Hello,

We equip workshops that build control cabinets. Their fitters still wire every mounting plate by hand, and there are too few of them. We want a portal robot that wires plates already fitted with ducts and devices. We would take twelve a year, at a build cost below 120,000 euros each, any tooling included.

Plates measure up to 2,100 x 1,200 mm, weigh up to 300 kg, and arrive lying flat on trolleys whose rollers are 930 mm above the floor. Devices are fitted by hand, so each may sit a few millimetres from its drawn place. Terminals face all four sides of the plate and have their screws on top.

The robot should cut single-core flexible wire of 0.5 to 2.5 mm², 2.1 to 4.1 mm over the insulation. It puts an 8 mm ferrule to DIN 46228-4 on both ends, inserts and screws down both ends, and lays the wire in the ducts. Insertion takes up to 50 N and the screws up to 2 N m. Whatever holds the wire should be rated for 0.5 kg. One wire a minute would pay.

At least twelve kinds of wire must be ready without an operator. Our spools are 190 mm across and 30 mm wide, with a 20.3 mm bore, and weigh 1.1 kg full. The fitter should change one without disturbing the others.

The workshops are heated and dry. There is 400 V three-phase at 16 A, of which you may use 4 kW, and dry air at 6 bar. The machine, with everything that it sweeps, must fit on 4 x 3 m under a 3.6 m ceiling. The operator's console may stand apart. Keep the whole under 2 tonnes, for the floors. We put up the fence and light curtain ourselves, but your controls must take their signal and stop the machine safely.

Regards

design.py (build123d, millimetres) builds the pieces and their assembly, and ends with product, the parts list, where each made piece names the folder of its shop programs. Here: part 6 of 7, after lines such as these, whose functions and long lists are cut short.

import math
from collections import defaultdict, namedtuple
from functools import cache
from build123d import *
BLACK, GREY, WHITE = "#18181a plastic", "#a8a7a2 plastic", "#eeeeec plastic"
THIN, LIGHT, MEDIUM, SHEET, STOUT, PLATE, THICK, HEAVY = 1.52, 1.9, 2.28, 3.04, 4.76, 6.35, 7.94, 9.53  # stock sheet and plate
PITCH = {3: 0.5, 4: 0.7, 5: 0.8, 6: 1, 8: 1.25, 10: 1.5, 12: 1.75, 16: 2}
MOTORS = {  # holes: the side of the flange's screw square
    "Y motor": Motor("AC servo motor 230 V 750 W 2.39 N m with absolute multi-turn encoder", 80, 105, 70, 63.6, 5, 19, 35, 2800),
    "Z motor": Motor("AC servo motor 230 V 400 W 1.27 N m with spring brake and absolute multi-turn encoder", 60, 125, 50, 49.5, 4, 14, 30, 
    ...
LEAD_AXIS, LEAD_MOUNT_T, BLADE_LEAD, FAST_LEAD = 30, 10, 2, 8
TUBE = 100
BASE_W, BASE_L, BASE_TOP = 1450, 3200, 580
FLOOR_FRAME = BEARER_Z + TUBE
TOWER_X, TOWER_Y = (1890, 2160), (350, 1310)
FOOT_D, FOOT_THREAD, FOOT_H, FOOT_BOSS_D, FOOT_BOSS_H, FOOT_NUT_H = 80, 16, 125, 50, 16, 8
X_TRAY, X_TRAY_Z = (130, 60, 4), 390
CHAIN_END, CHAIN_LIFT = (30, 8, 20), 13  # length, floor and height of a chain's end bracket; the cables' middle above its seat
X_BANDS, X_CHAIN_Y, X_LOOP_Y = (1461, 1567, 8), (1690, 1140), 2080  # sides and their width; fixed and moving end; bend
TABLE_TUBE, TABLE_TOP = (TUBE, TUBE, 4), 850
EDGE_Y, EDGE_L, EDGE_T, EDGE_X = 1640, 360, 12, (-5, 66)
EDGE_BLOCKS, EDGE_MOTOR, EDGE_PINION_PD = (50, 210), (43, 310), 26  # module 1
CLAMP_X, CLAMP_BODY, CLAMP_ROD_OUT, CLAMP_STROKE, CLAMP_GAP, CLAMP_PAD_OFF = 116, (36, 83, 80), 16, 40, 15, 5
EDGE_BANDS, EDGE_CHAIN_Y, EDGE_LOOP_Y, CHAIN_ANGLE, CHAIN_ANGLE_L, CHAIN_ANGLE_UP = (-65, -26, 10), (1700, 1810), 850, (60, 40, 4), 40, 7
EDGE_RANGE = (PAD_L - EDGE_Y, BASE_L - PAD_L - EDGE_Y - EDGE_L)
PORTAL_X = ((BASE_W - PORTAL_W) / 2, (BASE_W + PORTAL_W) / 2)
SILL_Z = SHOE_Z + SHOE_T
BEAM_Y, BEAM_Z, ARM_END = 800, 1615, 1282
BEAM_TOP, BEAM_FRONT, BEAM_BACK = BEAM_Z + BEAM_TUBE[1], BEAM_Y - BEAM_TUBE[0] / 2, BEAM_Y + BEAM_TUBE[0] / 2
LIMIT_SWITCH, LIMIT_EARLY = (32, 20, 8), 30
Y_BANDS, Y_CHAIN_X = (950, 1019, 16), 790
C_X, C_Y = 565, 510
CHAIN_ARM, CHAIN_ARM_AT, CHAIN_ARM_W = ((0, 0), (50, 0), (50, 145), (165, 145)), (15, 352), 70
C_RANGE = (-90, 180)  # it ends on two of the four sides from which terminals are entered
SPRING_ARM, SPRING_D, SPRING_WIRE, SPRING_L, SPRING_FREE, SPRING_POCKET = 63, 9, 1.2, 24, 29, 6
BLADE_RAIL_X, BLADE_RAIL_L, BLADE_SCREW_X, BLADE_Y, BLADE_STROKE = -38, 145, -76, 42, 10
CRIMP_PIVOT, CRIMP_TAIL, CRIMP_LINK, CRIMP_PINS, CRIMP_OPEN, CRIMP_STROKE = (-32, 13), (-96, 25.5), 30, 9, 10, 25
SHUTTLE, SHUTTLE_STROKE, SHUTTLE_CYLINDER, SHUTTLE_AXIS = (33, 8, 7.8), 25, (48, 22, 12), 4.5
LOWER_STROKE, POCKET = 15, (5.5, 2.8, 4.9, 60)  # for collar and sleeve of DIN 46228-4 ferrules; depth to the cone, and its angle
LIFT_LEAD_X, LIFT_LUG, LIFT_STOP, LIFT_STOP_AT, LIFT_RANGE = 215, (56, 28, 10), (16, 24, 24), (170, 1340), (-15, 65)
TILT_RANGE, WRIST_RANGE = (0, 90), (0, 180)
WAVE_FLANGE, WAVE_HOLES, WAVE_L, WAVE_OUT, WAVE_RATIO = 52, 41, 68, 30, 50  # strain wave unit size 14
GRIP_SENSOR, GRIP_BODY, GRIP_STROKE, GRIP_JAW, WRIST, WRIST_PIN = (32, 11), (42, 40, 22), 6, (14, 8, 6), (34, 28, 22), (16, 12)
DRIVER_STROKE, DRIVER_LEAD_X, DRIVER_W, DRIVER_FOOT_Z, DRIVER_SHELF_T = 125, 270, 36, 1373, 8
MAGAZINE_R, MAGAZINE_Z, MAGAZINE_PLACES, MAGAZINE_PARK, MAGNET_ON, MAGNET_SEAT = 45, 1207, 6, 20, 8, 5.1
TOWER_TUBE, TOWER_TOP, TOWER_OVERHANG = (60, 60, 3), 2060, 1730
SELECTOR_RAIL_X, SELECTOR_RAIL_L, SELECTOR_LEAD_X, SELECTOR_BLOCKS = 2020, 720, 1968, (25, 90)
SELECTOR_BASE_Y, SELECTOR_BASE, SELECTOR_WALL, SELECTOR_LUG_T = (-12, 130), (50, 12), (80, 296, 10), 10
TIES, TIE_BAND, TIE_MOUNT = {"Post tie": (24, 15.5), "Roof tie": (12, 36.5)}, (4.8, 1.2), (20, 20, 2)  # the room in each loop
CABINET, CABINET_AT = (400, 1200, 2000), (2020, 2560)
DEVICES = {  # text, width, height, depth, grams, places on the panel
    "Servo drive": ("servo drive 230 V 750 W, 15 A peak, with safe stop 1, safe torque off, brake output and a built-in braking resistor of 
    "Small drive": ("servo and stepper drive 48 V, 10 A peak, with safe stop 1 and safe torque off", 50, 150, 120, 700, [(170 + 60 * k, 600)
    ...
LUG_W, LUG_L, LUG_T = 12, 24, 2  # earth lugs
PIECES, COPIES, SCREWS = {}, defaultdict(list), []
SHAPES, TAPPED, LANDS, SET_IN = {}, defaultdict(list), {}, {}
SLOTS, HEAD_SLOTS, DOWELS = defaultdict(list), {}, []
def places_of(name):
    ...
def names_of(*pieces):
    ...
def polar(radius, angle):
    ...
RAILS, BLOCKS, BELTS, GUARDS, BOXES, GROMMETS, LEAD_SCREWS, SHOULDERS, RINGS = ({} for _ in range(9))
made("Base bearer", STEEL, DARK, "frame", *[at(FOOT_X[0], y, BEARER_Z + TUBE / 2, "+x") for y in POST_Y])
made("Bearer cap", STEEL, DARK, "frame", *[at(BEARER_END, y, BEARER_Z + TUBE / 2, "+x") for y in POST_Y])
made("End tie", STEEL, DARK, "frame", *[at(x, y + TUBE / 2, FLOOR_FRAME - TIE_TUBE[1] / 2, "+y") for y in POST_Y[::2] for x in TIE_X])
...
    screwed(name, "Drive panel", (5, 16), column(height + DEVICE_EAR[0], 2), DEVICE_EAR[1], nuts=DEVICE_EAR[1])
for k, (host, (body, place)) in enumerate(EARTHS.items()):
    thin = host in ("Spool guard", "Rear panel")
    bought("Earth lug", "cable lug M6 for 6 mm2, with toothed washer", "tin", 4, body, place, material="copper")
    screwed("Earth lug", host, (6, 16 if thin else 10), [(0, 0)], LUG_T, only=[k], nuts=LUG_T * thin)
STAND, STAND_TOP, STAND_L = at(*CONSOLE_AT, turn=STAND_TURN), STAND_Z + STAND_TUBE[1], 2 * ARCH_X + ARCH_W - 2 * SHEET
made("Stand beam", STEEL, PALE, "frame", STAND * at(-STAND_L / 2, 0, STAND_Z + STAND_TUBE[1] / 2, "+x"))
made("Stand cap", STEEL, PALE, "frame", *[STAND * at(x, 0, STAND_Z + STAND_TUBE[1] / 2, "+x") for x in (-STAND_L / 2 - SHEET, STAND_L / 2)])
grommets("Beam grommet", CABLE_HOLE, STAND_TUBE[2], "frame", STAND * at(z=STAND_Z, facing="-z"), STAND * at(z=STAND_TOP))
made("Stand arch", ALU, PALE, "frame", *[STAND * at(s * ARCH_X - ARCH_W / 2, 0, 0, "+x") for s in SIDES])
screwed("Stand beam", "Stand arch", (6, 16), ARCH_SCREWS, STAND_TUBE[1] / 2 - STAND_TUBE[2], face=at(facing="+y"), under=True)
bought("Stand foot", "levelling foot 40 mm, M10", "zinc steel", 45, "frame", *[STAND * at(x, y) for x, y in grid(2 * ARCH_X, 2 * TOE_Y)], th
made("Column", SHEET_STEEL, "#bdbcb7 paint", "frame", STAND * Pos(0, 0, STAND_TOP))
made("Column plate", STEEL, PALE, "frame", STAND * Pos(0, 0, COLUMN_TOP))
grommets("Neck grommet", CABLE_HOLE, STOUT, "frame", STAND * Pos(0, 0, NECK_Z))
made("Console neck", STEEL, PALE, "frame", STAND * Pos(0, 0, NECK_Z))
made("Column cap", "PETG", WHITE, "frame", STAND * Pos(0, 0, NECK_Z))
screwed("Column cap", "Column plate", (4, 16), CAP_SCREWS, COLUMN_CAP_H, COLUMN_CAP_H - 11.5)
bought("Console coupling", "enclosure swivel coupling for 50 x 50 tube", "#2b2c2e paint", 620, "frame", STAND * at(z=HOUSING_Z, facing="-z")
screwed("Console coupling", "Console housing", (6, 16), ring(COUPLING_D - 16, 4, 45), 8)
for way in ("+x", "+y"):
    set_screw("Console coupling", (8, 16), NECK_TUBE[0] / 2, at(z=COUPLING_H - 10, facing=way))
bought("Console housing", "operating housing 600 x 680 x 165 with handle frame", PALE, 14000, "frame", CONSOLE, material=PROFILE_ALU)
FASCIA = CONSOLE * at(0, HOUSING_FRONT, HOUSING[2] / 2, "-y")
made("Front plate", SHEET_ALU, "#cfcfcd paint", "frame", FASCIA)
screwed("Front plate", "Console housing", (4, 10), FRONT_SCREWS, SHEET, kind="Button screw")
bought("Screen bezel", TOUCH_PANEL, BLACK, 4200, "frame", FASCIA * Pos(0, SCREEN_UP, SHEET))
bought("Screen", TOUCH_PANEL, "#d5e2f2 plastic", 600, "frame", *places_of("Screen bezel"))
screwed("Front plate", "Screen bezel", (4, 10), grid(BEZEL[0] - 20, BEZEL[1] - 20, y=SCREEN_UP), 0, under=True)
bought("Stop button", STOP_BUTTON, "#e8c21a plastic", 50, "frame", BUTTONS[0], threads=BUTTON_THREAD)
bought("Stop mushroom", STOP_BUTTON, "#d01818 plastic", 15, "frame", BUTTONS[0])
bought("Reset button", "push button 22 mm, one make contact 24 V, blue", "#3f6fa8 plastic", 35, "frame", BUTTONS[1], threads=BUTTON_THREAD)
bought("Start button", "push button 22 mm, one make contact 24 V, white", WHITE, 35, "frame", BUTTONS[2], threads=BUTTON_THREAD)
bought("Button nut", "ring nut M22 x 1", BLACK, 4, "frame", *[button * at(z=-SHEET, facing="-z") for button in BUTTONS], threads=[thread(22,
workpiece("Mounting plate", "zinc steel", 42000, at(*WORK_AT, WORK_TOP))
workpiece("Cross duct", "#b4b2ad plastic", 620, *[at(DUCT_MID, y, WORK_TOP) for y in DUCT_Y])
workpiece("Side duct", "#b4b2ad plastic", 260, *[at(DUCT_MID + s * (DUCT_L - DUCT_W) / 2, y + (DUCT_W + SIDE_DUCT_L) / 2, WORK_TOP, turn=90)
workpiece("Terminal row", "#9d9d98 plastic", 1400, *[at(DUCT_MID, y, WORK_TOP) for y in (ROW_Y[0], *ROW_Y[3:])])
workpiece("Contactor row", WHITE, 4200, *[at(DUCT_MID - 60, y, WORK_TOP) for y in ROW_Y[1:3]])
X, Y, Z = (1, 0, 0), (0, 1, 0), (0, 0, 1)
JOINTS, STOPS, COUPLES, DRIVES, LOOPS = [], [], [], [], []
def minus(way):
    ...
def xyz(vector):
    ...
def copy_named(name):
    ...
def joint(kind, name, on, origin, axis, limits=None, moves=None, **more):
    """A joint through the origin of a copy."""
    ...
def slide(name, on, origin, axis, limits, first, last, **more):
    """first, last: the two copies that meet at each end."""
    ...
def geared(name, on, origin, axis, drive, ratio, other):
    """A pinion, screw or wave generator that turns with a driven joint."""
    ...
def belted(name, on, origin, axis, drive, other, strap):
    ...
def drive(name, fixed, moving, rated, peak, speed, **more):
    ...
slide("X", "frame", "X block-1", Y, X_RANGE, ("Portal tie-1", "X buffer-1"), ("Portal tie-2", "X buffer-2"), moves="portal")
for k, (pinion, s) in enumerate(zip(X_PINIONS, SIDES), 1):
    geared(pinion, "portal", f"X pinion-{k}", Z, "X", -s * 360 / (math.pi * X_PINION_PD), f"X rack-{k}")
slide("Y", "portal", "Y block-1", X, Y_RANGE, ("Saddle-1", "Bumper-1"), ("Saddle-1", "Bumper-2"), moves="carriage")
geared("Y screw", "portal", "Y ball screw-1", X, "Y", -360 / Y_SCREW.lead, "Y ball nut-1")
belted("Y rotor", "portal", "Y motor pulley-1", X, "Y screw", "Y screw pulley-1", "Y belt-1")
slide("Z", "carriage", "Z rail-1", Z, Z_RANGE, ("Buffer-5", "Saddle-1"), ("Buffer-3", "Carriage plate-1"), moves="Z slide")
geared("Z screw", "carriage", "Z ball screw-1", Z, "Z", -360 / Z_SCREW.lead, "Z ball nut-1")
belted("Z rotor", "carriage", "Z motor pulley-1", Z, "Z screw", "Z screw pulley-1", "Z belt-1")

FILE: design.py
joint("hinge", "C", "Z slide", "C inner ring-1", Z, C_RANGE, moves="head")
belted("C rotor", "Z slide", "C motor pulley-1", Z, "C", "C pulley-1", "C belt-1")
drive("C", "C motor case-1", "C motor shaft-1", 20, 35, 180, brake=True)  # the drive limits the torque to what the belt bears

slide("lift", "head", "Lift block-1", Z, LIFT_RANGE, *[("Tilt plate-1", "Lift stop-1")] * 2)
geared("lift screw", "head", "Lift lead screw-1", Z, "lift", -360 / FAST_LEAD, "Lift nut-1")
drive("lift", "Lift motor-1", "Lift lead screw-1", 320, 320, 150)
joint("hinge", "tilt", "lift", "Tilt output-1", minus(Y), TILT_RANGE, moves="gripper")
geared("tilt input", "lift", "Tilt input-1", minus(Y), "tilt", -WAVE_RATIO, "Tilt output-1")
belted("tilt rotor", "lift", "Tilt pulley-1", minus(Y), "tilt input", "Tilt pulley-2", "Tilt belt-1")
drive("tilt", "Tilt motor case-1", "Tilt motor shaft-1", 5.4, 16, 180)
joint("hinge", "wrist", "gripper", "Gripper body-1", X, WRIST_RANGE)
drive("wrist", "Wrist housing-1", "Gripper body-1", 0.5, 1, 360)
for k, (finger, way) in enumerate(zip(FINGERS, (Y, minus(Y))), 1):
    slide(finger, "wrist", f"Gripper jaw-{k}", way, (0, GRIP_STROKE), *[(f"Gripper jaw-{k}", "Gripper body-1")] * 2)
    drive(finger, "Gripper body-1", f"Gripper jaw-{k}", 170, 170, 60)  # one piston moves both jaws through a wedge; each is listed as a drive

for k, (rotor, roller, lever, pinch, way) in enumerate(zip(ROTORS, FEED_ROLLERS, LEVERS, PINCH_ROLLERS, (minus(Y), Y)), 1):
    joint("hinge", roller, "Z slide", f"Feed roller-{k}", minus(way))
    belted(rotor, "Z slide", f"Feed motor pulley-{k}", minus(way), roller, f"Feed roller pulley-{k}", f"Feed belt-{k}")
    drive(roller, f"Feed motor case-{k}", f"Feed motor shaft-{k}", 1.5, 4.5, 3600)
    joint("hinge", lever, "Z slide", f"Lever pivot-{k}", minus(Y), (0, LEVER_OPEN))
    STOPS.append({"joint": lever, "at": 0, "between": [f"Pinch lever-{k}", "Tube block-2"]})
    STOPS.append({"joint": lever, "at": round(LEVER_OPEN, 2), "between": [f"Pinch lever-{k}", f"Spring seat-{k}"]})
    joint("hinge", pinch, lever, f"Pinch roller-{k}", minus(way))  # the wire turns it
SPRINGS = [{"copy": spring.name, "from": [lever, xyz(spring.place.position)], "to": ["Z slide", xyz((spring.place * Pos(0, 0, SPRING_L)).position)]}
           for spring, lever in zip(COPIES["Pinch spring"], LEVERS)]

slide("front blades", "head", "Blade block-1", Y, (0, BLADE_STROKE), ("Blade slide-1", "Blade stop-2"), ("Blade slide-1", "Blade stop-1"))
slide("rear blades", "head", "Blade block-2", minus(Y), (0, BLADE_STROKE), ("Blade slide-2", "Blade stop-3"), ("Blade slide-2", "Blade stop-1"))
geared("blade screw", "head", "Blade lead screw-1", Y, "front blades", -360 / BLADE_LEAD, "Blade nut-1")
COUPLES.append({"follows": "rear blades", "drive": "blade screw", "ratio": round(-BLADE_LEAD / 360, 6), "between": ["Blade nut-2", "Blade lead screw-1"], "unit": True})
drive("front blades", "Blade motor-1", "Blade lead screw-1", 380, 380, 30)

slide("crimp ram", "head", "Crimp piston-1", X, (0, CRIMP_STROKE), *[("Crimp piston-1", "Crimp cylinder-1")] * 2)
for k, (jaw, link) in enumerate(zip(JAWS, LINKS), 1):
    joint("hinge", jaw, "head", f"Crimp pivot-{k}", Z)
    joint("hinge", link, "crimp ram", f"Link pin-{k}", Z)
    LOOPS.append({"between": [link, jaw], "at": xyz(copy_named(f"Link pin-{k + 2}").place.position), "axis": list(Z)})
drive("crimp ram", "Crimp cylinder-1", "Crimp piston-1", 1080, 1080, 100)  # 5.5 bar; the regulator, in this cylinder's forward line alone, lowers it for thin wires
slide("upper shuttle", "head", "Shuttle piston-1", minus(X), (0, SHUTTLE_STROKE), *[("Shuttle piston-1", "Shuttle cylinder-1")] * 2)
drive("upper shuttle", "Shuttle cylinder-1", "Shuttle piston-1", 11, 11, 200)
slide("lower shuttle", "head", "Lower piston-1", X, (0, LOWER_STROKE), *[("Lower piston-1", "Lower cylinder-1")] * 2)
drive("lower shuttle", "Lower cylinder-1", "Lower piston-1", 8.5, 8.5, 200)

slide("driver slide", "head", "Driver block-1", Z, (-DRIVER_STROKE, 0), ("Driver carriage-1", "Tool plate-1"), ("Driver nut shelf-1", "Driver motor shelf-1"))
geared("driver screw", "head", "Driver lead screw-1", Z, "driver slide", -360 / FAST_LEAD, "Driver nut-1")
drive("driver slide", "Driver motor-1", "Driver lead screw-1", 320, 320, 150)
joint("hinge", "screwdriver", "driver slide", "Bit holder-1", minus(Z))
drive("screwdriver", "Screw spindle-1", "Bit holder-1", 2.5, 2.5, 3600)
joint("hinge", "magazine", "head", "Index hub-1", Z)
drive("magazine", "Index actuator-1", "Index hub-1", 1.5, 1.5, 180)

slide("edge unit", "frame", "Edge block-1", Y, EDGE_RANGE, ("Edge slide-1", "Buffer-1"), ("Edge slide-1", "Buffer-2"))
geared("edge pinion", "edge unit", "Edge pinion-1", Z, "edge unit", -360 / (math.pi * EDGE_PINION_PD), "Edge rack-1")
drive("edge unit", "Edge motor case-1", "Edge motor shaft-1", 220, 660, 400)
slide("edge clamp", "edge unit", "Clamp rods-1", minus(Z), (0, CLAMP_GAP), ("Clamp rods-1", "Clamp cylinder-1"), ("Clamp pad-1", "Mounting plate-1"))  # the pad meets the plate with stroke to spare
drive("edge clamp", "Clamp cylinder-1", "Clamp rods-1", 270, 270, 100)
slide("selector", "frame", "Selector block-1", Y, SELECTOR_RANGE, ("Selector lug-1", "Bumper-3"), ("Selector lug-1", "Bumper-4"))
geared("selector screw", "frame", "Selector lead screw-1", Y, "selector", -360 / FAST_LEAD, "Selector nut-1")
drive("selector", "Selector motor-1", "Selector lead screw-1", 320, 320, 150)
for roller in COPIES["Roller"]:
    joint("hinge", roller.body, "frame", roller.name, X)
for spool, pad in zip(COPIES["Wire spool"], names_of("Brake pad")):
    joint("hinge", spool.body, "frame", spool.name, Y, holds_by=[pad, spool.name])

# ================================================================ Welds, press fits, rivet nuts and glue
WELDS = {
    "Base bearer": ("Bearer cap", "End tie", "Middle tie", "Corner post", "Middle post", "Foot boss", "Plinth"),
    "Base rail": ("Corner post", "Middle post", "Base cross rail", "Guide pad"), "Base cross rail": ("Corner post",),
    "Table post": ("Table foot", "Post cap", "Left table rail", "Right table rail", "Table cross rail", "Buffer post"),
    "Table cross rail": ("Left table rail", "Right table rail"),
    "Portal tie": ("Portal sill", "Portal shoe"), "Portal sill": ("Portal leg", "Foot gusset"),
    "Portal leg": ("Foot gusset", "Side gusset", "Front gusset", "Portal arm"), "Portal lintel": ("Side gusset",),
    "Portal arm": ("Arm cap", "Beam"), "Beam": ("Beam cap", "Beam pad"), "Drum floor": ("Drum wall",),
    "Tower post": ("Tower foot", "Tower rung", "Tower rail", "Tower side rail", "Tower head", "Tower stub"),
    "Tower head": ("Tower side rail", "Mast rail", "Tower hanger", "Tower cap"), "Tower stub": ("Tower hanger", "Tower cap"),
    "Spool beam": ("Spool plate", "Spool cradle"), "Stand beam": ("Stand cap", "Column"), "Column plate": ("Column", "Console neck"),
}
PRESSED = {
    "Y bearing outer": ("Pedestal",), "Y bearing inner": ("Y ball screw",), "Z bearing outer": ("Z drive block",), "Z bearing inner": ("Z ball screw",),
    "Feed bearing inner": ("Feed roller",), "Y end bearing inner": ("Y ball screw",), "C stop pin": ("C pulley",),
}
GLUED = {
    "Roller tyre": ("Feed roller",), "Wire holder": ("Tower shelf",), "Bit magnet": ("Bit holder", "Magazine disc"), "Brake pad": ("Spool cradle",),
    "X bed": ("Guide pad",), "Y bed": ("Beam pad",), "Shoe bed": ("Portal shoe",), "Pedestal bed": ("Beam",),
    "Post tie": ("Tower post",), "Roof tie": ("Tower side rail",),
    "Screen": ("Screen bezel",),  # it comes bonded in its bezel
}
RESTING = {"Bit": ("Magazine disc",), "Spool axle": ("Spool cradle",)}


@cache
def extent(name):
    box = (copy_named(name).place * SHAPES[name.rpartition("-")[0]]).bounding_box()
    return tuple(box.min), tuple(box.max)


def meet(a, b):
    """Whether two copies of one body lie face to face, or one in the other."""
    shared = sorted(min(high_a, high_b) - max(low_a, low_b) for low_a, high_a, low_b, high_b in zip(*extent(a.name), *extent(b.name)))
    return a.body == b.body and shared[0] > -0.01 and shared[1] > 2


def joins(kind, table):
    return [[a.name, b.name, kind] for piece, others in table.items() for other in others for a in COPIES[piece] for b in COPIES[other] if meet(a, b)]


def every_join():
    pressed = joins("press", PRESSED) + [[dowel.pin.name, f"{dowel.into}-1", "press"] for dowel in DOWELS]
    riveted = [[nut, wall, "crimp"] for nut, wall in SET_IN.items()]
    pushed_in = ["Hose union-1", "Inlet tube-1", "press"]  # the union's collet bites the tube, and lets go when its ring is pushed
    return [*joins("weld", WELDS), *pressed, *riveted, *joins("glue", GLUED), *joins("rests", RESTING), ["Bit-1", "Bit magnet-1", "magnet"], pushed_in]


def with_threads(name):
    """A piece's entry, with the tapped holes that screws go into."""
    piece = PIECES[name]
    holes = [{"male": False, "d": d, "pitch": PITCH[d], "from": xyz(mouth.position), "to": xyz((mouth * Pos(0, 0, -depth)).position)} for d, mouth, depth in TAPPED[name]]
    return {**piece, "threads": piece.get("threads", []) + holes} if holes and "bought" in piece else piece


def bodies():
    moving = defaultdict(list, frame=[])
    for copy in (copy for piece in PIECES for copy in COPIES[piece]):
        moving[copy.body].append(copy.name)
    return dict(moving)

# ================================================================ Order of assembly
OWN, AGAINST = "along its own z axis", "against its own z axis"


class Bench:
    """The steps that build one group. A screw goes in as soon as the piece that it holds and the one that takes it are both there."""

    def __init__(self, name, *first):
        self.name, self.steps, self.there = name, [], set()
        if first:
            self.steps.append({"put": self.take(first)})

    def take(self, things):
        names = []
        for thing in things:
            if isinstance(thing, Bench):
                self.steps.append({"group": thing.name, "steps": thing.steps})
                self.there |= thing.there
                names.append(f"@{thing.name}")
            else:
                names += names_of(thing) if thing in PIECES else [thing]
        self.there.update(names)
        return names

    def come(self, names, way, travel, **more):
        ways = defaultdict(list)
        for name in names:
            along = way if isinstance(way, tuple) else copy_named(name).place.z_axis.direction * (1 if way == OWN else -1)
            ways[tuple(round(v, 5) + 0.0 for v in along)].append(name)
        self.steps += [{"put": some, "from": list(along), "travel": travel, **more} for along, some in ways.items()]

    def put(self, things, way=Z, travel=40, wait=False, singly=0, **more):
        """things: a piece, a copy or a group; several in a tuple go in together, several in a list one after the other.
        wait: its screws come later. singly: they come one by one, from so far."""
        for thing in things if isinstance(things, list) else [things]:
            names = self.take(thing if isinstance(thing, tuple) else [thing])
            if isinstance(way, list):
                self.steps.append({"put": names, "path": [list(move) for move in way]})
            else:
                self.come(names, way, travel, **more)
            if not wait:
                self.screws(singly)
        return self

    def nuts(self, travel=25):
        """Sets the rivet nuts of what is there, once it is painted."""
        self.come(self.take([nut for nut, wall in SET_IN.items() if wall in self.there and nut not in self.there]), OWN, travel)
        return self

    def wind(self, belts):
        """A belt is looped on while the motor is slid in on its slots; the motor is then drawn back and its screws are tightened. It is listed as wound"""
        self.steps.append({"put": self.take([belts]), "in_place": "wound"})
        return self

    def pour(self, bed):
        self.steps.append({"put": self.take([bed]), "in_place": "poured"})
        return self

    def screws(self, singly):
        for pin, length, held, into in DOWELS:
            if pin.name not in self.there and {f"{held}-1", f"{into}-1"} <= self.there:
                self.come(self.take([pin.name]), OWN, length + 5)
        due = [screw for screw in SCREWS if screw.name not in self.there and {screw.held.name, LANDS[screw.name]} <= self.there]
        sets = defaultdict(list)
        for screw in due:
            sets[screw.name if singly else screw.held.name].append(screw)
        for some in sets.values():
            self.come(self.take([screw.name for screw in some]), OWN, singly or max(screw.length + screw.sink for screw in some) + 5)


def motor_bench(name, number, wheel):
    """A motor with its pulley or pinion."""
    parts = [f"{name} {part}-{number}" for part in ("case", "encoder", "shaft")]
    return Bench(f"{name} {number}", *parts).put(wheel, tuple(copy_named(parts[0]).place.z_axis.direction))


def base_frame():
    base = Bench("base", "Base bearer").put(["End tie", "Middle tie"], Z, 60).put("Bearer cap", X).put("Foot boss", minus(Z))
    base.put(["Corner post", "Middle post", "Base rail", "Base cross rail", "Guide pad", "Plinth"], Z, 150).nuts()
    base.put("Foot nut", minus(Z)).put("Levelling foot", minus(Z), FOOT_H)
    return base.pour("X bed").put(["X rail", "X rack"]).put("X chain tray", X).put("X chain end-1")


def portal_frame():
    portal = Bench("portal frame", "Portal tie").put("Portal sill-1", minus(X), 120).put("Portal sill-2", X, 120).put("Portal shoe", minus(Z))
    portal.put(["Portal leg", "Foot gusset"]).put(("Side gusset-1", "Side gusset-3"), minus(X)).put(("Side gusset-2", "Side gusset-4"), X)
    portal.put("Front gusset", minus(Y)).put("Portal lintel", Z, 120).put(["Portal arm", "Beam"]).put("Arm cap", Y)
    portal.put("Beam cap-1", minus(X)).put("Beam cap-2", X).put("Beam pad", minus(Y))
    return portal.pour("Y bed").pour("Shoe bed").pour("Pedestal bed").put("Y rail", minus(Y)).put("X chain end-2", minus(Z))

def table():
    frame = Bench("table", "Table cross rail").put(("Left table rail", "Right table rail"), Z, 120).put("Table post", Z, 300).put("Table foot", minus(Z)).put("Post cap")
    frame.put("Buffer post", OWN).nuts().put("X buffer", OWN).put(["Edge rail", "Edge rack", "Side channel"]).put(("Roller axle", "Roller"), Z, 100).put("Plate stop", X)
    frame.put(("Limit switch-3", "Limit switch-4"), minus(Z)).put("End stop", Y).put("End bumper", OWN)
    frame.put("Edge chain tray", minus(X)).nuts().put("Edge chain end-1").put("Edge block", Y, BASE_L - EDGE_Y).put("Edge slide").put(motor_bench("Edge motor", 1, "Edge pinion"), Z, 60)
    frame.put("Clamp post").put("Edge wall", minus(X)).put("Clamp arm").put(Bench("clamp", "Clamp cylinder", "Clamp rods").put("Clamp pad", OWN), X)
    frame.put(Bench("chain angle", "Chain angle").put("Edge chain end-2", minus(Z)), minus(X))
    for k, way in enumerate((minus(Y), Y), 1):
        frame.put(Bench(f"end plate {k}", f"End plate-{k}").put(f"Buffer-{k}", OWN), way)
    return frame


def y_drive():
    arm = Bench("chain arm", "Chain arm").nuts().put("Y chain end-2")
    unit = Bench("Y drive", "Y ball screw", "Y ball nut").put("Nut housing", minus(X), C_X + 200).put("Saddle", minus(Z)).put(["Mast-1", "Mast arm-1", arm, "Earth lug-7"])
    loose, fixed = [("Y end bearing outer", "Y end bearing inner")], ["Y bearing shim", *[(f"Y bearing outer-{n}", f"Y bearing inner-{n}") for n in (1, 2)]]
    for k, (way, rings) in enumerate(((minus(X), loose), (X, fixed)), 1):
        unit.put(Bench(f"pedestal {k}", f"Pedestal-{k}").put(f"Pedestal foot-{k}", minus(Z)), way, 120).put(rings, way, 70)
    return unit.put("Pedestal cover", minus(X)).put(["Y locknut", "Y motor plate"], X, 50)


def z_screw():
    """The locknut is tightened here, in the open, with a hook spanner."""
    rings = [(f"Z bearing outer-{n}", f"Z bearing inner-{n}") for n in (2, 1)]
    return Bench("Z screw", "Z ball screw", "Z ball nut").put(["Z bearing cap", *rings, "Z bearing shim", "Z locknut"], minus(Z), 70)


def stop_bench(k):
    return Bench(f"stop {k}", f"Stop block-{k}").put(f"Bumper-{k}", OWN)


def wire_feed():
    feed = Bench("wire feed", "Feed plate").put("Cage roof", minus(Z))
    feed.put("Tube block-2", minus(Y), wait=True).put("Middle tube", Z, 180)
    feed.put("Tube block-3", minus(Y), wait=True).put(["Inlet tube", "Hose union"], Z, 60).put("Tube block-1", minus(Y), wait=True).put("Guide tube", minus(Z), 120)
    for k in (1, 2):
        front, rear = [(f"Feed bearing outer-{n}", f"Feed bearing inner-{n}") for n in (2 * k - 1, 2 * k)]  # each is pressed on by its inner ring, with the roller's face on the anvil
        roller = Bench(f"feed roller {k}", f"Feed roller-{k}").put(front, Y, 50).put(f"Roller tyre-{k}", minus(Y))
        feed.put(roller, minus(Y), 80).put([rear, f"Feed roller pulley-{k}"], Y)
        lever = Bench(f"pinch lever {k}", f"Pinch lever-{k}").put((f"Pinch roller hub-{k}", f"Pinch roller-{k}"), minus(Y))
        feed.put([lever, f"Lever pivot-{k}"], minus(Y), 50).put(f"Pinch spring-{k}", OWN, 10).put(f"Spring seat-{k}", tuple(copy_named(f"Pinch spring-{k}").place.z_axis.direction), 12)
    return feed


def z_slide():
    cage = Bench("Z slide", "Cage floor").put(("C outer ring", "C inner ring")).put("C shaft", Z, 180).put(Bench("C pulley", "C pulley").put("C stop pin"))
    cage.put("Cage cheek").put("C motor shelf", minus(Y), 120).put(motor_bench("C motor", 1, "C motor pulley"), Z, 60).wind("C belt").put("Cage apron", minus(Y)).put("Earth lug-8", OWN)
    cage.put("Z plate", Y).put(wire_feed(), Z, 680).put("Z nut arm", minus(X), 60).put("Z rail", Y).put("Feed drive", Z, 50)
    return cage.put([motor_bench("Feed motor", k, f"Feed motor pulley-{k}") for k in (1, 2)], minus(Y), 60).wind("Feed belt").put("Feed belt guard", Y, 30)


def screwdriver():
    unit = Bench("screwdriver", "Driver wall").put("Driver rail", minus(Y)).put("Driver block", Z, 120).put("Driver carriage", minus(Y))
    unit.put(Bench("spindle", "Driver foot").put(("Screw spindle", "Bit holder"), Z, 120), minus(Y)).put(["Bit magnet-1", "Bit-1"], minus(Z))
    unit.put(Bench("driver nut", "Driver nut shelf").put("Driver nut", minus(Z)))
    return unit.put(Bench("driver motor", "Driver motor shelf").put(("Driver motor", "Driver lead screw"), Z, 180), Z, 180)


def lift_guide():
    return Bench("lift guide", "Lift wall").put("Lift rail", Y).put("Lift block", Z, 150).put("Lift stop", Y)


def gripper_unit():
    unit = Bench("tilt unit", "Tilt plate").put(("Tilt reducer", "Tilt output", "Tilt input"), minus(Y)).put("Tilt pulley-2", Y)
    unit.put(motor_bench("Tilt motor", 1, "Tilt pulley-1"), minus(Y)).wind("Tilt belt").put("Tilt belt guard", Y, 30).put(["Gripper arm", "Force sensor"], minus(Y))
    hand = Bench("gripper", "Wrist housing", "Gripper body", "Gripper jaw").put("Finger-1", minus(Y)).put("Finger-2", Y)
    return unit.put(hand, minus(Y)).put(["Lift lug", "Lift nut"])


def tool_plate():
    tools = Bench("tool plate", "Tool plate").put(["Funnel tongs-1", Bench("crimp cylinder", "Crimp cylinder", "Crimp piston").put("Crosshead", X), "Pivot block"], minus(Z))
    jaws = [Bench(JAWS[k - 1], LEVER_PAIR[k - 1]).put(["Die packer"] * (k - 1) + [f"Die leaf-{k}", f"Die shim-{k}", f"Die leaf-{k + 2}"]) for k in (1, 2)]
    tools.put(Bench(SHUTTLES[0], "Shuttle cylinder", "Shuttle piston").put("Ferrule shuttle", minus(X)), minus(Z))
    tools.put([*jaws, "Pivot strap", "Crimp pivot", "Toggle link", "Link pin"], minus(Z))
    tools.put(Bench(SHUTTLES[1], "Lower cylinder", "Lower piston").put("Lower shuttle", minus(X)), minus(Z))
    tools.put(Bench("funnel", "Funnel plate").put("Funnel tongs-2"), minus(Z)).put("Hose fitting", OWN)
    tools.put("Blade rail").put("Blade block-1", minus(Y), 60).put("Blade block-2", Y, 60).put(["Blow post", "Blade stop", "Blade slide"], Z, 70)
    tools.put(Bench("blade motor", "Lead motor mount-1").put(("Blade motor", "Blade lead screw", "Blade nut"), Y, 150), Z, 60)
    tools.put(["Blade shim", ("Stripping blade-1", "Stripping blade-2"), ("Blade spacer-1", "Blade spacer-2"), "Cutting blade", ("Blade spacer-3", "Blade spacer-4"), ("Stripping blade-3", "Stripping blade-4"), "Blade bolt"])
    tools.put(["Suction mouth", "Ejector", "Ferrule feeder", "Valve terminal-1", "Board spacer", "Valve board", "Board cover"]).put(["Scrap cup", "Head drive"], minus(Z), 60)
    tools.put(screwdriver(), Z, 100).put([("Index actuator", "Index hub"), Bench("magazine", "Magazine disc").put(tuple(names_of("Bit magnet")[1:]))], minus(Z))
    tools.put(tuple(names_of("Bit")[1:]), minus(Z), 15, turn={"at": xyz(MAGAZINE.position), "axis": list(Z), "angle": -MAGAZINE_PARK})
    tools.put(Bench("nozzle", "Nozzle arm").put("Nozzle").put("Centre plate", minus(Y)), [(0, 0, 10), (0, -130, 0)])
    tools.put(lift_guide(), Y).put(gripper_unit(), [(0, 14, 0), (0, 0, -120), (0, 180, 0)])
    tools.put(Bench("lift motor", "Lead motor mount-2").put(("Lift motor", "Lift lead screw"), Z, 130), Z, 130)
    return tools.put(Bench("laser", "A frame").put("Laser sensor", Y), minus(Y)).put(["Side truss", "End truss"], OWN)


def selector_shelf():
    slide_ = Bench("selector slide", "Selector base").put("Selector block", minus(Z)).put("Selector wall", X).put(tuple(WIRE_UNITS), X)
    shelf_ = Bench("selector shelf", "Tower shelf").put(["Wire holder", "Selector rail"]).put(slide_, Y, SELECTOR_RAIL_L)
    shelf_.put(Bench("selector lug", "Selector lug").put("Selector nut", Y), Y).put(["Screw steady", stop_bench(3), stop_bench(4)])
    shelf_.put(Bench("selector motor", "Lead motor mount-3").put(("Selector motor", "Selector lead screw"), Y, 720), Y, 720)
    return shelf_.put(["Printer", Bench("valve wall", "Valve wall").nuts()]).put(tuple(names_of("Valve terminal")[1:]), minus(X))


def tower():
    frame = Bench("tower", "Tower post").put("Tower foot", minus(Z)).put(("Tower rung-1", "Tower rung-2", "Tower rung-3"), minus(Y), 80).put(("Tower rung-4", "Tower rung-5"), Y, 80)
    frame.put([("Tower rail-1", "Tower rail-2"), "Tower side rail-1", "Tower stub"], minus(X), 80).put(("Tower rail-3", "Tower rail-4"), X, 80)
    frame.put(["Tower hanger", "Tower head", ("Tower side rail-2", "Tower side rail-3"), "Mast rail"], Z, 80)
    frame.put(tuple(f"Tower cap-{k}" for k in (1, 2, 4, 5)), minus(X)).put(("Tower cap-3", "Tower cap-6"), X).nuts()
    spools = Bench("spool rack", "Spool beam").put("Spool cradle").put("Spool plate-1", minus(Y)).put("Spool plate-2", Y).put("Brake pad", Z, 80)
    frame.put(spools, [(0, 0, -60), (320, 0, 0)], singly=20).put(("Air service unit", "Air valve knob"), minus(Y), 100).put("Terminal box", minus(Y), 100)
    frame.put("Side panel", [(30, 0, 0), (0, -1100, 0)]).nuts().put("Junction box", minus(X), 100)
    frame.put(Bench("rear panel", "Rear panel").nuts().put("Earth lug-6", OWN), Y).put(Bench("spool guard", "Spool guard").nuts().put(["Earth lug-5", "Inlet grommet"], OWN), minus(X))
    frame.put(("Switch box", "Switch handle"), minus(Y), 60).put("Supply plug", minus(X))
    frame.put([Bench(body, f"Wire spool-{k}").put(f"Spool axle-{k}", Y) for k, body in enumerate(SPOOL_BODIES, 1)], [(0, 0, 20), (320, 0, 0)])
    frame.put(Bench("tube store", "Tube rack-1").put(["Wire tube", "Tube rack-2"]), X, 400, singly=25).put(selector_shelf(), [(0, 0, 8), (520, 0, 0)], singly=SELECTOR_WALL[1] + 25)
    return frame.put(Bench("tower mast", "Mast foot").put(["Mast-2", "Mast arm-2"])).put(tuple(TIES), OWN)


def console():
    along, front = tuple(STAND.x_axis.direction), tuple(FASCIA.z_axis.direction)
    stand = Bench("console", "Stand beam").put("Stand cap-1", AGAINST).put("Stand cap-2", along).put("Beam grommet", OWN, 15)
    stand.put(["Column", "Column plate", "Console neck"]).put("Neck grommet", Z, 220).put("Stand arch", Z, 60, singly=80).put("Stand foot", minus(Z))
    stand.put("Column cap", Z, 220).put(Bench("housing", "Console housing").put("Console coupling", minus(Z), wait=True), Z, 40, singly=25)
    fascia = Bench("front plate", "Front plate").put(("Screen bezel", "Screen"), front, 70).put(("Stop button", "Stop mushroom", "Reset button", "Start button"), front, 60)
    return stand.put(fascia.put("Button nut", OWN, 50), front, 80)


def order():
    works = Bench("machine", base_frame()).put("X block", minus(Y), 1200).put(portal_frame(), Z, 100).put("Earth lug-4", Z, 160, singly=160)
    for k in (1, 2):
        works.put(Bench(f"X drive {k}", f"X gearmotor-{k}", f"X gearmotor shaft-{k}").put(f"X pinion-{k}", minus(Z)), Z, 200)
    works.put(table(), [(0, 0, 170), (0, -BASE_L - 100, 0)], singly=60).put(Bench("Y tray", "Y chain tray").nuts().put("Y chain end-1"), Y).put("Y block", minus(X), 1050)
    works.put(Bench("carriage", "Carriage plate").put(["Z block", "Z drive block"], minus(Y)), minus(Y)).put([stop_bench(1), stop_bench(2), ("Limit switch-1", "Limit switch-2"), y_drive()], Z, 220)
    works.put("Y screw pulley", X).put(motor_bench("Y motor", 1, "Y motor pulley"), minus(X), 60, singly=140).wind("Y belt").put("Y belt guard", X, 50)
    works.put(z_screw(), Z, 80).put(["Z screw pulley", "Pulley washer"], minus(Z)).put(motor_bench("Z motor", 1, "Z motor pulley"), Z, 60).wind("Z belt").put("Z belt guard", minus(Z)).put(z_slide(), Z, 680)
    for k, way in enumerate((minus(Z), Z), 1):
        works.put(Bench(f"Z stop {k}", f"Z stop-{k}").put((f"Buffer-{2 * k + 1}", f"Buffer-{2 * k + 2}"), OWN), way, 60)
    deck = Bench("deck", "Head deck").put(["Drum post", Bench("drum", "Drum floor").put(["Drum wall", "Drum grommet"])]).put("Air regulator", X)
    works.put(deck, [(0, 0, -170), (0, -800, 0)]).put(tool_plate(), [(0, 0, -180), (0, -800, 0)]).put(tower(), Z, 100).put(tuple(names_of("Earth lug")[:3]), OWN, 40, singly=50)
    panel = Bench("drive panel", "Drive panel").nuts().put(tuple(DEVICES), X)
    works.put(["Cabinet", "Lifting eye"], singly=60).put(Bench("gland plate", "Gland plate").put("Cable gland"), [(0, 0, 50), (420, 0, 0)], singly=60)
    works.put([panel, "Cabinet door"], X, 420).put(console(), minus(Y), 300)
    return works.put(("Mounting plate", "Cross duct", "Side duct", "Terminal row", "Contactor row"), minus(Y), 2200).steps

# ================================================================ Cables and hoses
ON_AXIS = ("carriage", "Z slide", "head", "lift", "gripper", "driver slide")  # their x and y count from the C axis
LEAD, GREY_LEAD, BLUE_LEAD, EARTH_WIRE, AIR, PTFE = "black rubber", "#8e9092 plastic", "#285c9e plastic", "#9bb52a plastic", "#2a62a8 plastic", WHITE
LANE, X_CHAIN_Z = 12, (X_TRAY_Z + X_TRAY[2] + CHAIN_LIFT, SILL_Z - CHAIN_LIFT)
Y_CHAIN_Z, EDGE_CHAIN_Z = ([(end * Pos(0, 0, CHAIN_LIFT)).position.Z for end in places_of(name)] for name in ("Y chain end", "Edge chain end"))
Y_LOOP = (240, -320)  # the Y loop leaves the tray and reaches the carriage at these x
Z_ARCH = (2015, 2065)  # the arch of leads leaves the carriage and reaches the Z slide at these z
INLET_X = TOWER_X[0] - SIDE / 2 - MEDIUM - 6  # the inlet's terminals


def run(body, *corners):
    return body, [Vector(corner) + (AXIS.position if body in ON_AXIS else Vector()) for corner in corners]


def cable(d, finish, *runs, radius=0):
    """Each run is tied to its body and rounded at its corners; from one run to the next the cable hangs free."""
    through = []
    for body, corners in runs:
        legs = [b - a for a, b in zip(corners, corners[1:])]
        room = [leg.length if k in (0, len(legs) - 1) else leg.length / 2 for k, leg in enumerate(legs)]
        points = [(corners[0], legs[0])]
        for k, corner in enumerate(corners[1:-1]):
            cut = min((radius or 4 * d) * max(0.7, math.tan(math.radians(legs[k].get_angle(legs[k + 1])) / 2)), room[k], room[k + 1])
            points += [(corner - legs[k].normalized() * cut, legs[k]), (corner + legs[k + 1].normalized() * cut, legs[k + 1])]
        for point, way in [*points, (corners[-1], legs[-1])]:
            if not through or (point - Vector(through[-1][1])).length > 1:
                through.append([body, [round(v, 1) for v in point], xyz(way.normalized())])
    return {"d": d, "finish": finish, "through": through}

def socket(name, number=1, lead=0):
    """A point before the socket of a motor."""
    case, size = COPIES[f"{name} case"][number - 1], MOTORS[name]
    return tuple((case.place * Pos(0, size.flange / 2 + 2 + lead, 17 - size.length)).position - (AXIS.position if case.body in ON_AXIS else Vector()))


def terminal(name, number=1, off=0):
    """From the terminals of a device in the cabinet level to a point above its gland."""
    text, width, height, depth, grams, spots = DEVICES[name]
    x, y, z = (COPIES[name][number - 1].place * Pos(off, 16 - height / 2, depth + 12)).position
    return (x, y, z), (CABINET_AT[0] + 65, y, z)


def lug(name, off=0, number=1):
    """A place under the terminals of a device in the cabinet."""
    text, width, height, depth, grams, spots = DEVICES[name]
    return tuple((COPIES[name][number - 1].place * Pos(off, 6 - height / 2, depth + 6)).position)


def jumper(d, start, end, drop=50):
    """A loop of cabinet wiring, from the terminals of one device down and up again to those of another."""
    level = min(start[2], end[2]) - drop
    return cable(d, GREY_LEAD, run("frame", start, (*start[:2], level), (*end[:2], level), end))


def cabinet_wiring():
    return [
        jumper(8, lug("Mains breaker", -30), lug("Contactor", -10), 110), jumper(8, lug("Contactor", 10), lug("Contactor", -10, 2)),
        jumper(8, lug("Contactor", 0, 2), lug("Servo drive", -18), 80), *[jumper(8, lug("Servo drive", 16, k), lug("Servo drive", -16, k + 1)) for k in range(1, 5)],
        jumper(8, lug("Contactor", 10, 2), lug("Motor supply", 30), 135), jumper(8, lug("Mains breaker", 30), lug("Logic supply", 25)),
        jumper(6, lug("Motor supply", -30), lug("Small drive", 5)), jumper(6, lug("Small drive", 16), lug("Small drive", -4, 2)),
        jumper(6, lug("Logic supply", -25), lug("Safety controller", 30)), jumper(6, lug("Logic supply", 8), lug("Terminal strip", 130)),
        jumper(6, lug("Safety controller", -30), lug("Computer", 90)), jumper(5, lug("Safety controller", 10), lug("Contactor"), 160),
        jumper(6, lug("Computer", -90), lug("Servo drive", -6)),
        jumper(5, lug("Safety controller", 20), lug("Contactor", 16, 2), 185), jumper(4, lug("Brake resistor"), lug("Servo drive", -24, 3), 110), jumper(8, lug("Motor supply"), lug("Terminal strip", 280)),
        # fieldbus and safe stop, from drive to drive and on to the tool cable's terminals
        jumper(5, lug("Safety controller", -10), lug("Servo drive", 1), 85), *[jumper(5, lug("Servo drive", 8, k), lug("Servo drive", -6, k + 1), 75) for k in range(1, 5)],
        jumper(5, lug("Servo drive", 8, 5), lug("Small drive", -14)), jumper(5, lug("Small drive", -5), lug("Small drive", 10, 2), 75), jumper(5, lug("Small drive", -18, 2), lug("Terminal strip", 212)),
    ]


def below(corners, z):
    return [*corners, (*corners[-1][:2], z)]


def x_chain(lane, source):
    """From a source on the floor frame into the X chain; the portal's run begins in the upper strand."""
    x, y, z, off = source[-1][0], 1560 + LANE * lane, 250 - LANE * lane, BASE_W + 19 + LANE * lane
    return run("frame", *below(source, z), (x, y, z), (1660, y, z), (1660, y, X_CHAIN_Z[0]), (off, y, X_CHAIN_Z[0]), (off, X_LOOP_Y, X_CHAIN_Z[0])), [(off, X_LOOP_Y, X_CHAIN_Z[1]), (off, 1050, X_CHAIN_Z[1])]


def up_the_leg(lane, source, top, *more):
    """Through the X chain and up the right leg."""
    fixed, moving = x_chain(lane, source)
    x = moving[0][0]
    return fixed, run("portal", *moving, (x, 1050, 1300), (x, 1130, 1450), (x, 1130, top), *more)


def to_carriage(lane, source, *more):
    """On along the back of the beam, through the Y chain and round the mast."""
    strand, (low, z), off = 1028 - LANE * lane, Y_CHAIN_Z, LANE * (5 - lane)
    beam, y = up_the_leg(lane, source, low, (BASE_W + 19 + LANE * lane, strand, low), (Y_LOOP[0], strand, low)), strand - C_Y
    return (*beam, run("carriage", (Y_LOOP[1], y, z - 30), (-20, y, z), (130 + off, y, z), (130 + off, 290 - off, z), *more))


def to_z_slide(lane, source, *more):
    """On in an arch past the Z screw, which has the length for the whole stroke."""
    off = LANE * (5 - lane)
    return (*to_carriage(lane, source, (-220 - off, 290 - off, Y_CHAIN_Z[1]), (-220 - off, 290 - off, Z_ARCH[0])), run("Z slide", (-165 - off, -55, Z_ARCH[1]), (-165 - off, -55, 1990), *more))


def edge_chain(lane, source, *more):
    """Along the back of the base, up behind the rear left post and through the edge unit's chain."""
    x, (low, high), floor, rear, up = EDGE_BANDS[0] + 11 + 8.5 * lane, EDGE_CHAIN_Z, FLOOR_FRAME + 12 + 9 * lane, BASE_L + 11, 70 + 9 * lane
    way = [*below(source, floor), (source[-1][0], rear, floor), (source[-1][0] - 100, rear, floor - 60), (up, rear, floor - 60), (up, rear, low - 30 + 8 * lane)]
    round_the_post = [(-11, y, low - 30 + 8 * lane) for y in (rear, BASE_L - TUBE)]
    return run("frame", *way, *round_the_post, (-11, 2950, low + 8 * lane), (x, 2650, low), (x, EDGE_LOOP_Y, low)), run("edge unit", (x, EDGE_LOOP_Y, high), (x, 1890, high), *more)


def energy_chains():
    """Each runs from end bracket to end bracket. The X chain's two strands are 1300 long together; the far end of the travel asks 1230."""
    half, top, (low, high) = CHAIN_END[0] / 2, Y_CHAIN_Z[1], EDGE_CHAIN_Z
    arm = CHAIN_ARM_AT[0] + CHAIN_ARM_W / 2 - half
    return [
        *[cable(X_BANDS[2], BLACK, run("frame", (x, X_CHAIN_Y[0] + half, X_CHAIN_Z[0]), (x, X_LOOP_Y, X_CHAIN_Z[0])), run("portal", (x, X_LOOP_Y, X_CHAIN_Z[1]), (x, X_CHAIN_Y[1] + half, X_CHAIN_Z[1]))) for x in X_BANDS[:2]],
        *[cable(Y_BANDS[2], BLACK, run("portal", (Y_CHAIN_X - half, y, Y_CHAIN_Z[0]), (Y_LOOP[0], y, Y_CHAIN_Z[0])), run("carriage", (Y_LOOP[1], y - C_Y, top - 30), (-20, y - C_Y, top), (arm, y - C_Y, top))) for y in Y_BANDS[:2]],
        *[cable(EDGE_BANDS[2], BLACK, run("frame", (x, EDGE_CHAIN_Y[0] - half, low), (x, EDGE_LOOP_Y, low)), run("edge unit", (x, EDGE_LOOP_Y, high), (x, EDGE_CHAIN_Y[1] - half, high))) for x in EDGE_BANDS[:2]],
    ]


def to_selector(d, finish, source, x, z):
    """On from the source in a level loop, which rolls with the selector, to the back of one of its units."""
    turn = SELECTOR_Y + 330
    return cable(d, finish, run("frame", *source, (source[-1][0], turn, source[-1][2])), run("selector", (x, turn, z), (x, SELECTOR_Y + 35, z)))


def up_the_tower(lane, source, *more):
    x, z, top = TOWER_X[0] - 14 + LANE * lane, FLOOR_FRAME + 10, TOWER_TOP + 14 + 16 * lane
    heap = [(2040 + LANE * lane, 1400, z), (2040 + LANE * lane, 230, z + 25 * lane), (x, 190, z + 50), (x, 311, z + 30)]
    return run("frame", *below(source, z + 60), *heap, (x, 311, top), (TOWER_OVERHANG, 350, top), (TOWER_OVERHANG, 1230, top), *more)


def earth_wires():
    """From the earth terminals to the lug of each weldment, from the portal on past the ball guides to both slides, and from inlet and main switch to the panels that carry them."""
    lugs = [tuple((copy.place * Pos(0, LUG_L, 3)).position - (AXIS.position if copy.body in ON_AXIS else Vector())) for copy in COPIES["Earth lug"]]
    base, table_, tower_, portal, guard, panel, saddle, cheek = lugs
    (low, high), up, strand = Y_CHAIN_Z, BASE_W + 31, Y_BANDS[0] + 10.5
    x, middle, z = terminal("Terminal strip")[0]

    def source(off, out):
        return [(x, middle + off, z), (out, middle + off, z)]

    fixed, moving = x_chain(6.8, source(150, 1980))
    return [
        cable(5, EARTH_WIRE, run("frame", *below(source(350, 1965), 90), (1500, 3000, 90), (1500, 3000, 190), (*base[:2], 190), base)),
        cable(5, EARTH_WIRE, run("frame", *below(source(375, 1980), 80), (1270, 3080, 80), (1270, 3080, table_[2]), (1270, *table_[1:]), table_)),
        cable(5, EARTH_WIRE, run("frame", *below(source(75, 2108), 175), (2108, 1600, 175), (tower_[0], 1430, tower_[2]), tower_)),
        cable(5, EARTH_WIRE, fixed, run("portal", moving[0], (moving[0][0], portal[1], X_CHAIN_Z[1]), (1505, portal[1], X_CHAIN_Z[1]), (1470, *portal[1:]), portal)),
        cable(4, EARTH_WIRE, run("portal", portal, (up, *portal[1:]), (up, portal[1], 1300), (up, 1130, 1450), (up, 1130, low), (up, strand, low), (Y_LOOP[0], strand, low)),
              run("carriage", (Y_LOOP[1], strand - C_Y, high - 30), (-20, strand - C_Y, high), (122, strand - C_Y, high), (122, saddle[1], high), (122, *saddle[1:]), saddle)),
        cable(4, EARTH_WIRE, run("carriage", saddle, (112, *saddle[1:]), (112, 240, high), (112, 298, high), (-212, 298, high), (-212, 298, Z_ARCH[0])),
              run("Z slide", (-157, -55, Z_ARCH[1]), (-157, -55, 1990), (-175, -100, 1900), (-175, -100, 1720), (*cheek[:2], 1685), cheek)),
        cable(4, EARTH_WIRE, run("frame", guard, (guard[0], 555, guard[2]), (1880, 520, guard[2]), (1880, 485, guard[2]), (INLET_X, 485, guard[2]))),
        cable(4, EARTH_WIRE, run("frame", panel, (*panel[:2], SWITCH_BOX.position.Z - BOXES["Switch box"][1] / 2))),
    ]


def limit_leads():
    """The two switches of an axis lie in series. On Y the left one's lead goes round the beam's end; on X they are joined under the table's rail."""
    (left, y, z), (right, _, _) = [(place * Pos(0, LIMIT_SWITCH[1] / 2, 4)).position for place in places_of("Limit switch")[:2]]
    (x, front, _), (_, rear, _) = [place.position for place in places_of("Limit switch")[2:]]
    under, half, strip = TABLE_TOP - TUBE - 3, LIMIT_SWITCH[0] / 2, terminal("Terminal strip", off=-75)[0]
    behind, low = BEAM_BACK + 8, BEAM_Z + TUBE + 12
    fixed, moving = x_chain(7.3, [terminal("Safety controller")[0], (2010, *terminal("Safety controller")[0][1:])])
    lane, leg = moving[0][0], PORTAL_X[1] - TUBE - 3
    return [
        cable(4, GREY_LEAD, run("portal", (left, y, z), (left, behind, z), (-120, behind, z), (-160, 815, 1850), (-265, 815, 1815), (-250, behind, low), (right - 3, behind, low), (right - 3, behind, z), (right - 3, y, z)), radius=45),
        cable(4, GREY_LEAD, fixed, run("portal", moving[0], (lane, 1115, X_CHAIN_Z[1]), (leg, 1070, X_CHAIN_Z[1]), (leg, 1070, 1250), (leg - 3, 1150, 1420), (leg - 3, 1150, low - 20), (right + 3, 1000, low - 20), (right + 3, behind + 6, low - 20), (right + 3, behind + 6, z), (right + 3, y, z))),
        cable(4, GREY_LEAD, run("frame", *below([strip, (1950, *strip[1:])], 200), (1950, BASE_L + 11, 200), (1335, BASE_L + 11, 200), (1335, BASE_L + 11, under), (1335, 3070, under), (x, 3010, under), (x, rear + half, under))),
        cable(4, GREY_LEAD, run("frame", (x, rear - half, under), (x, front + half, under))),
    ]


def round_the_drum(radius, z, *angles):
    return [(*polar(radius, angle), z) for angle in angles]
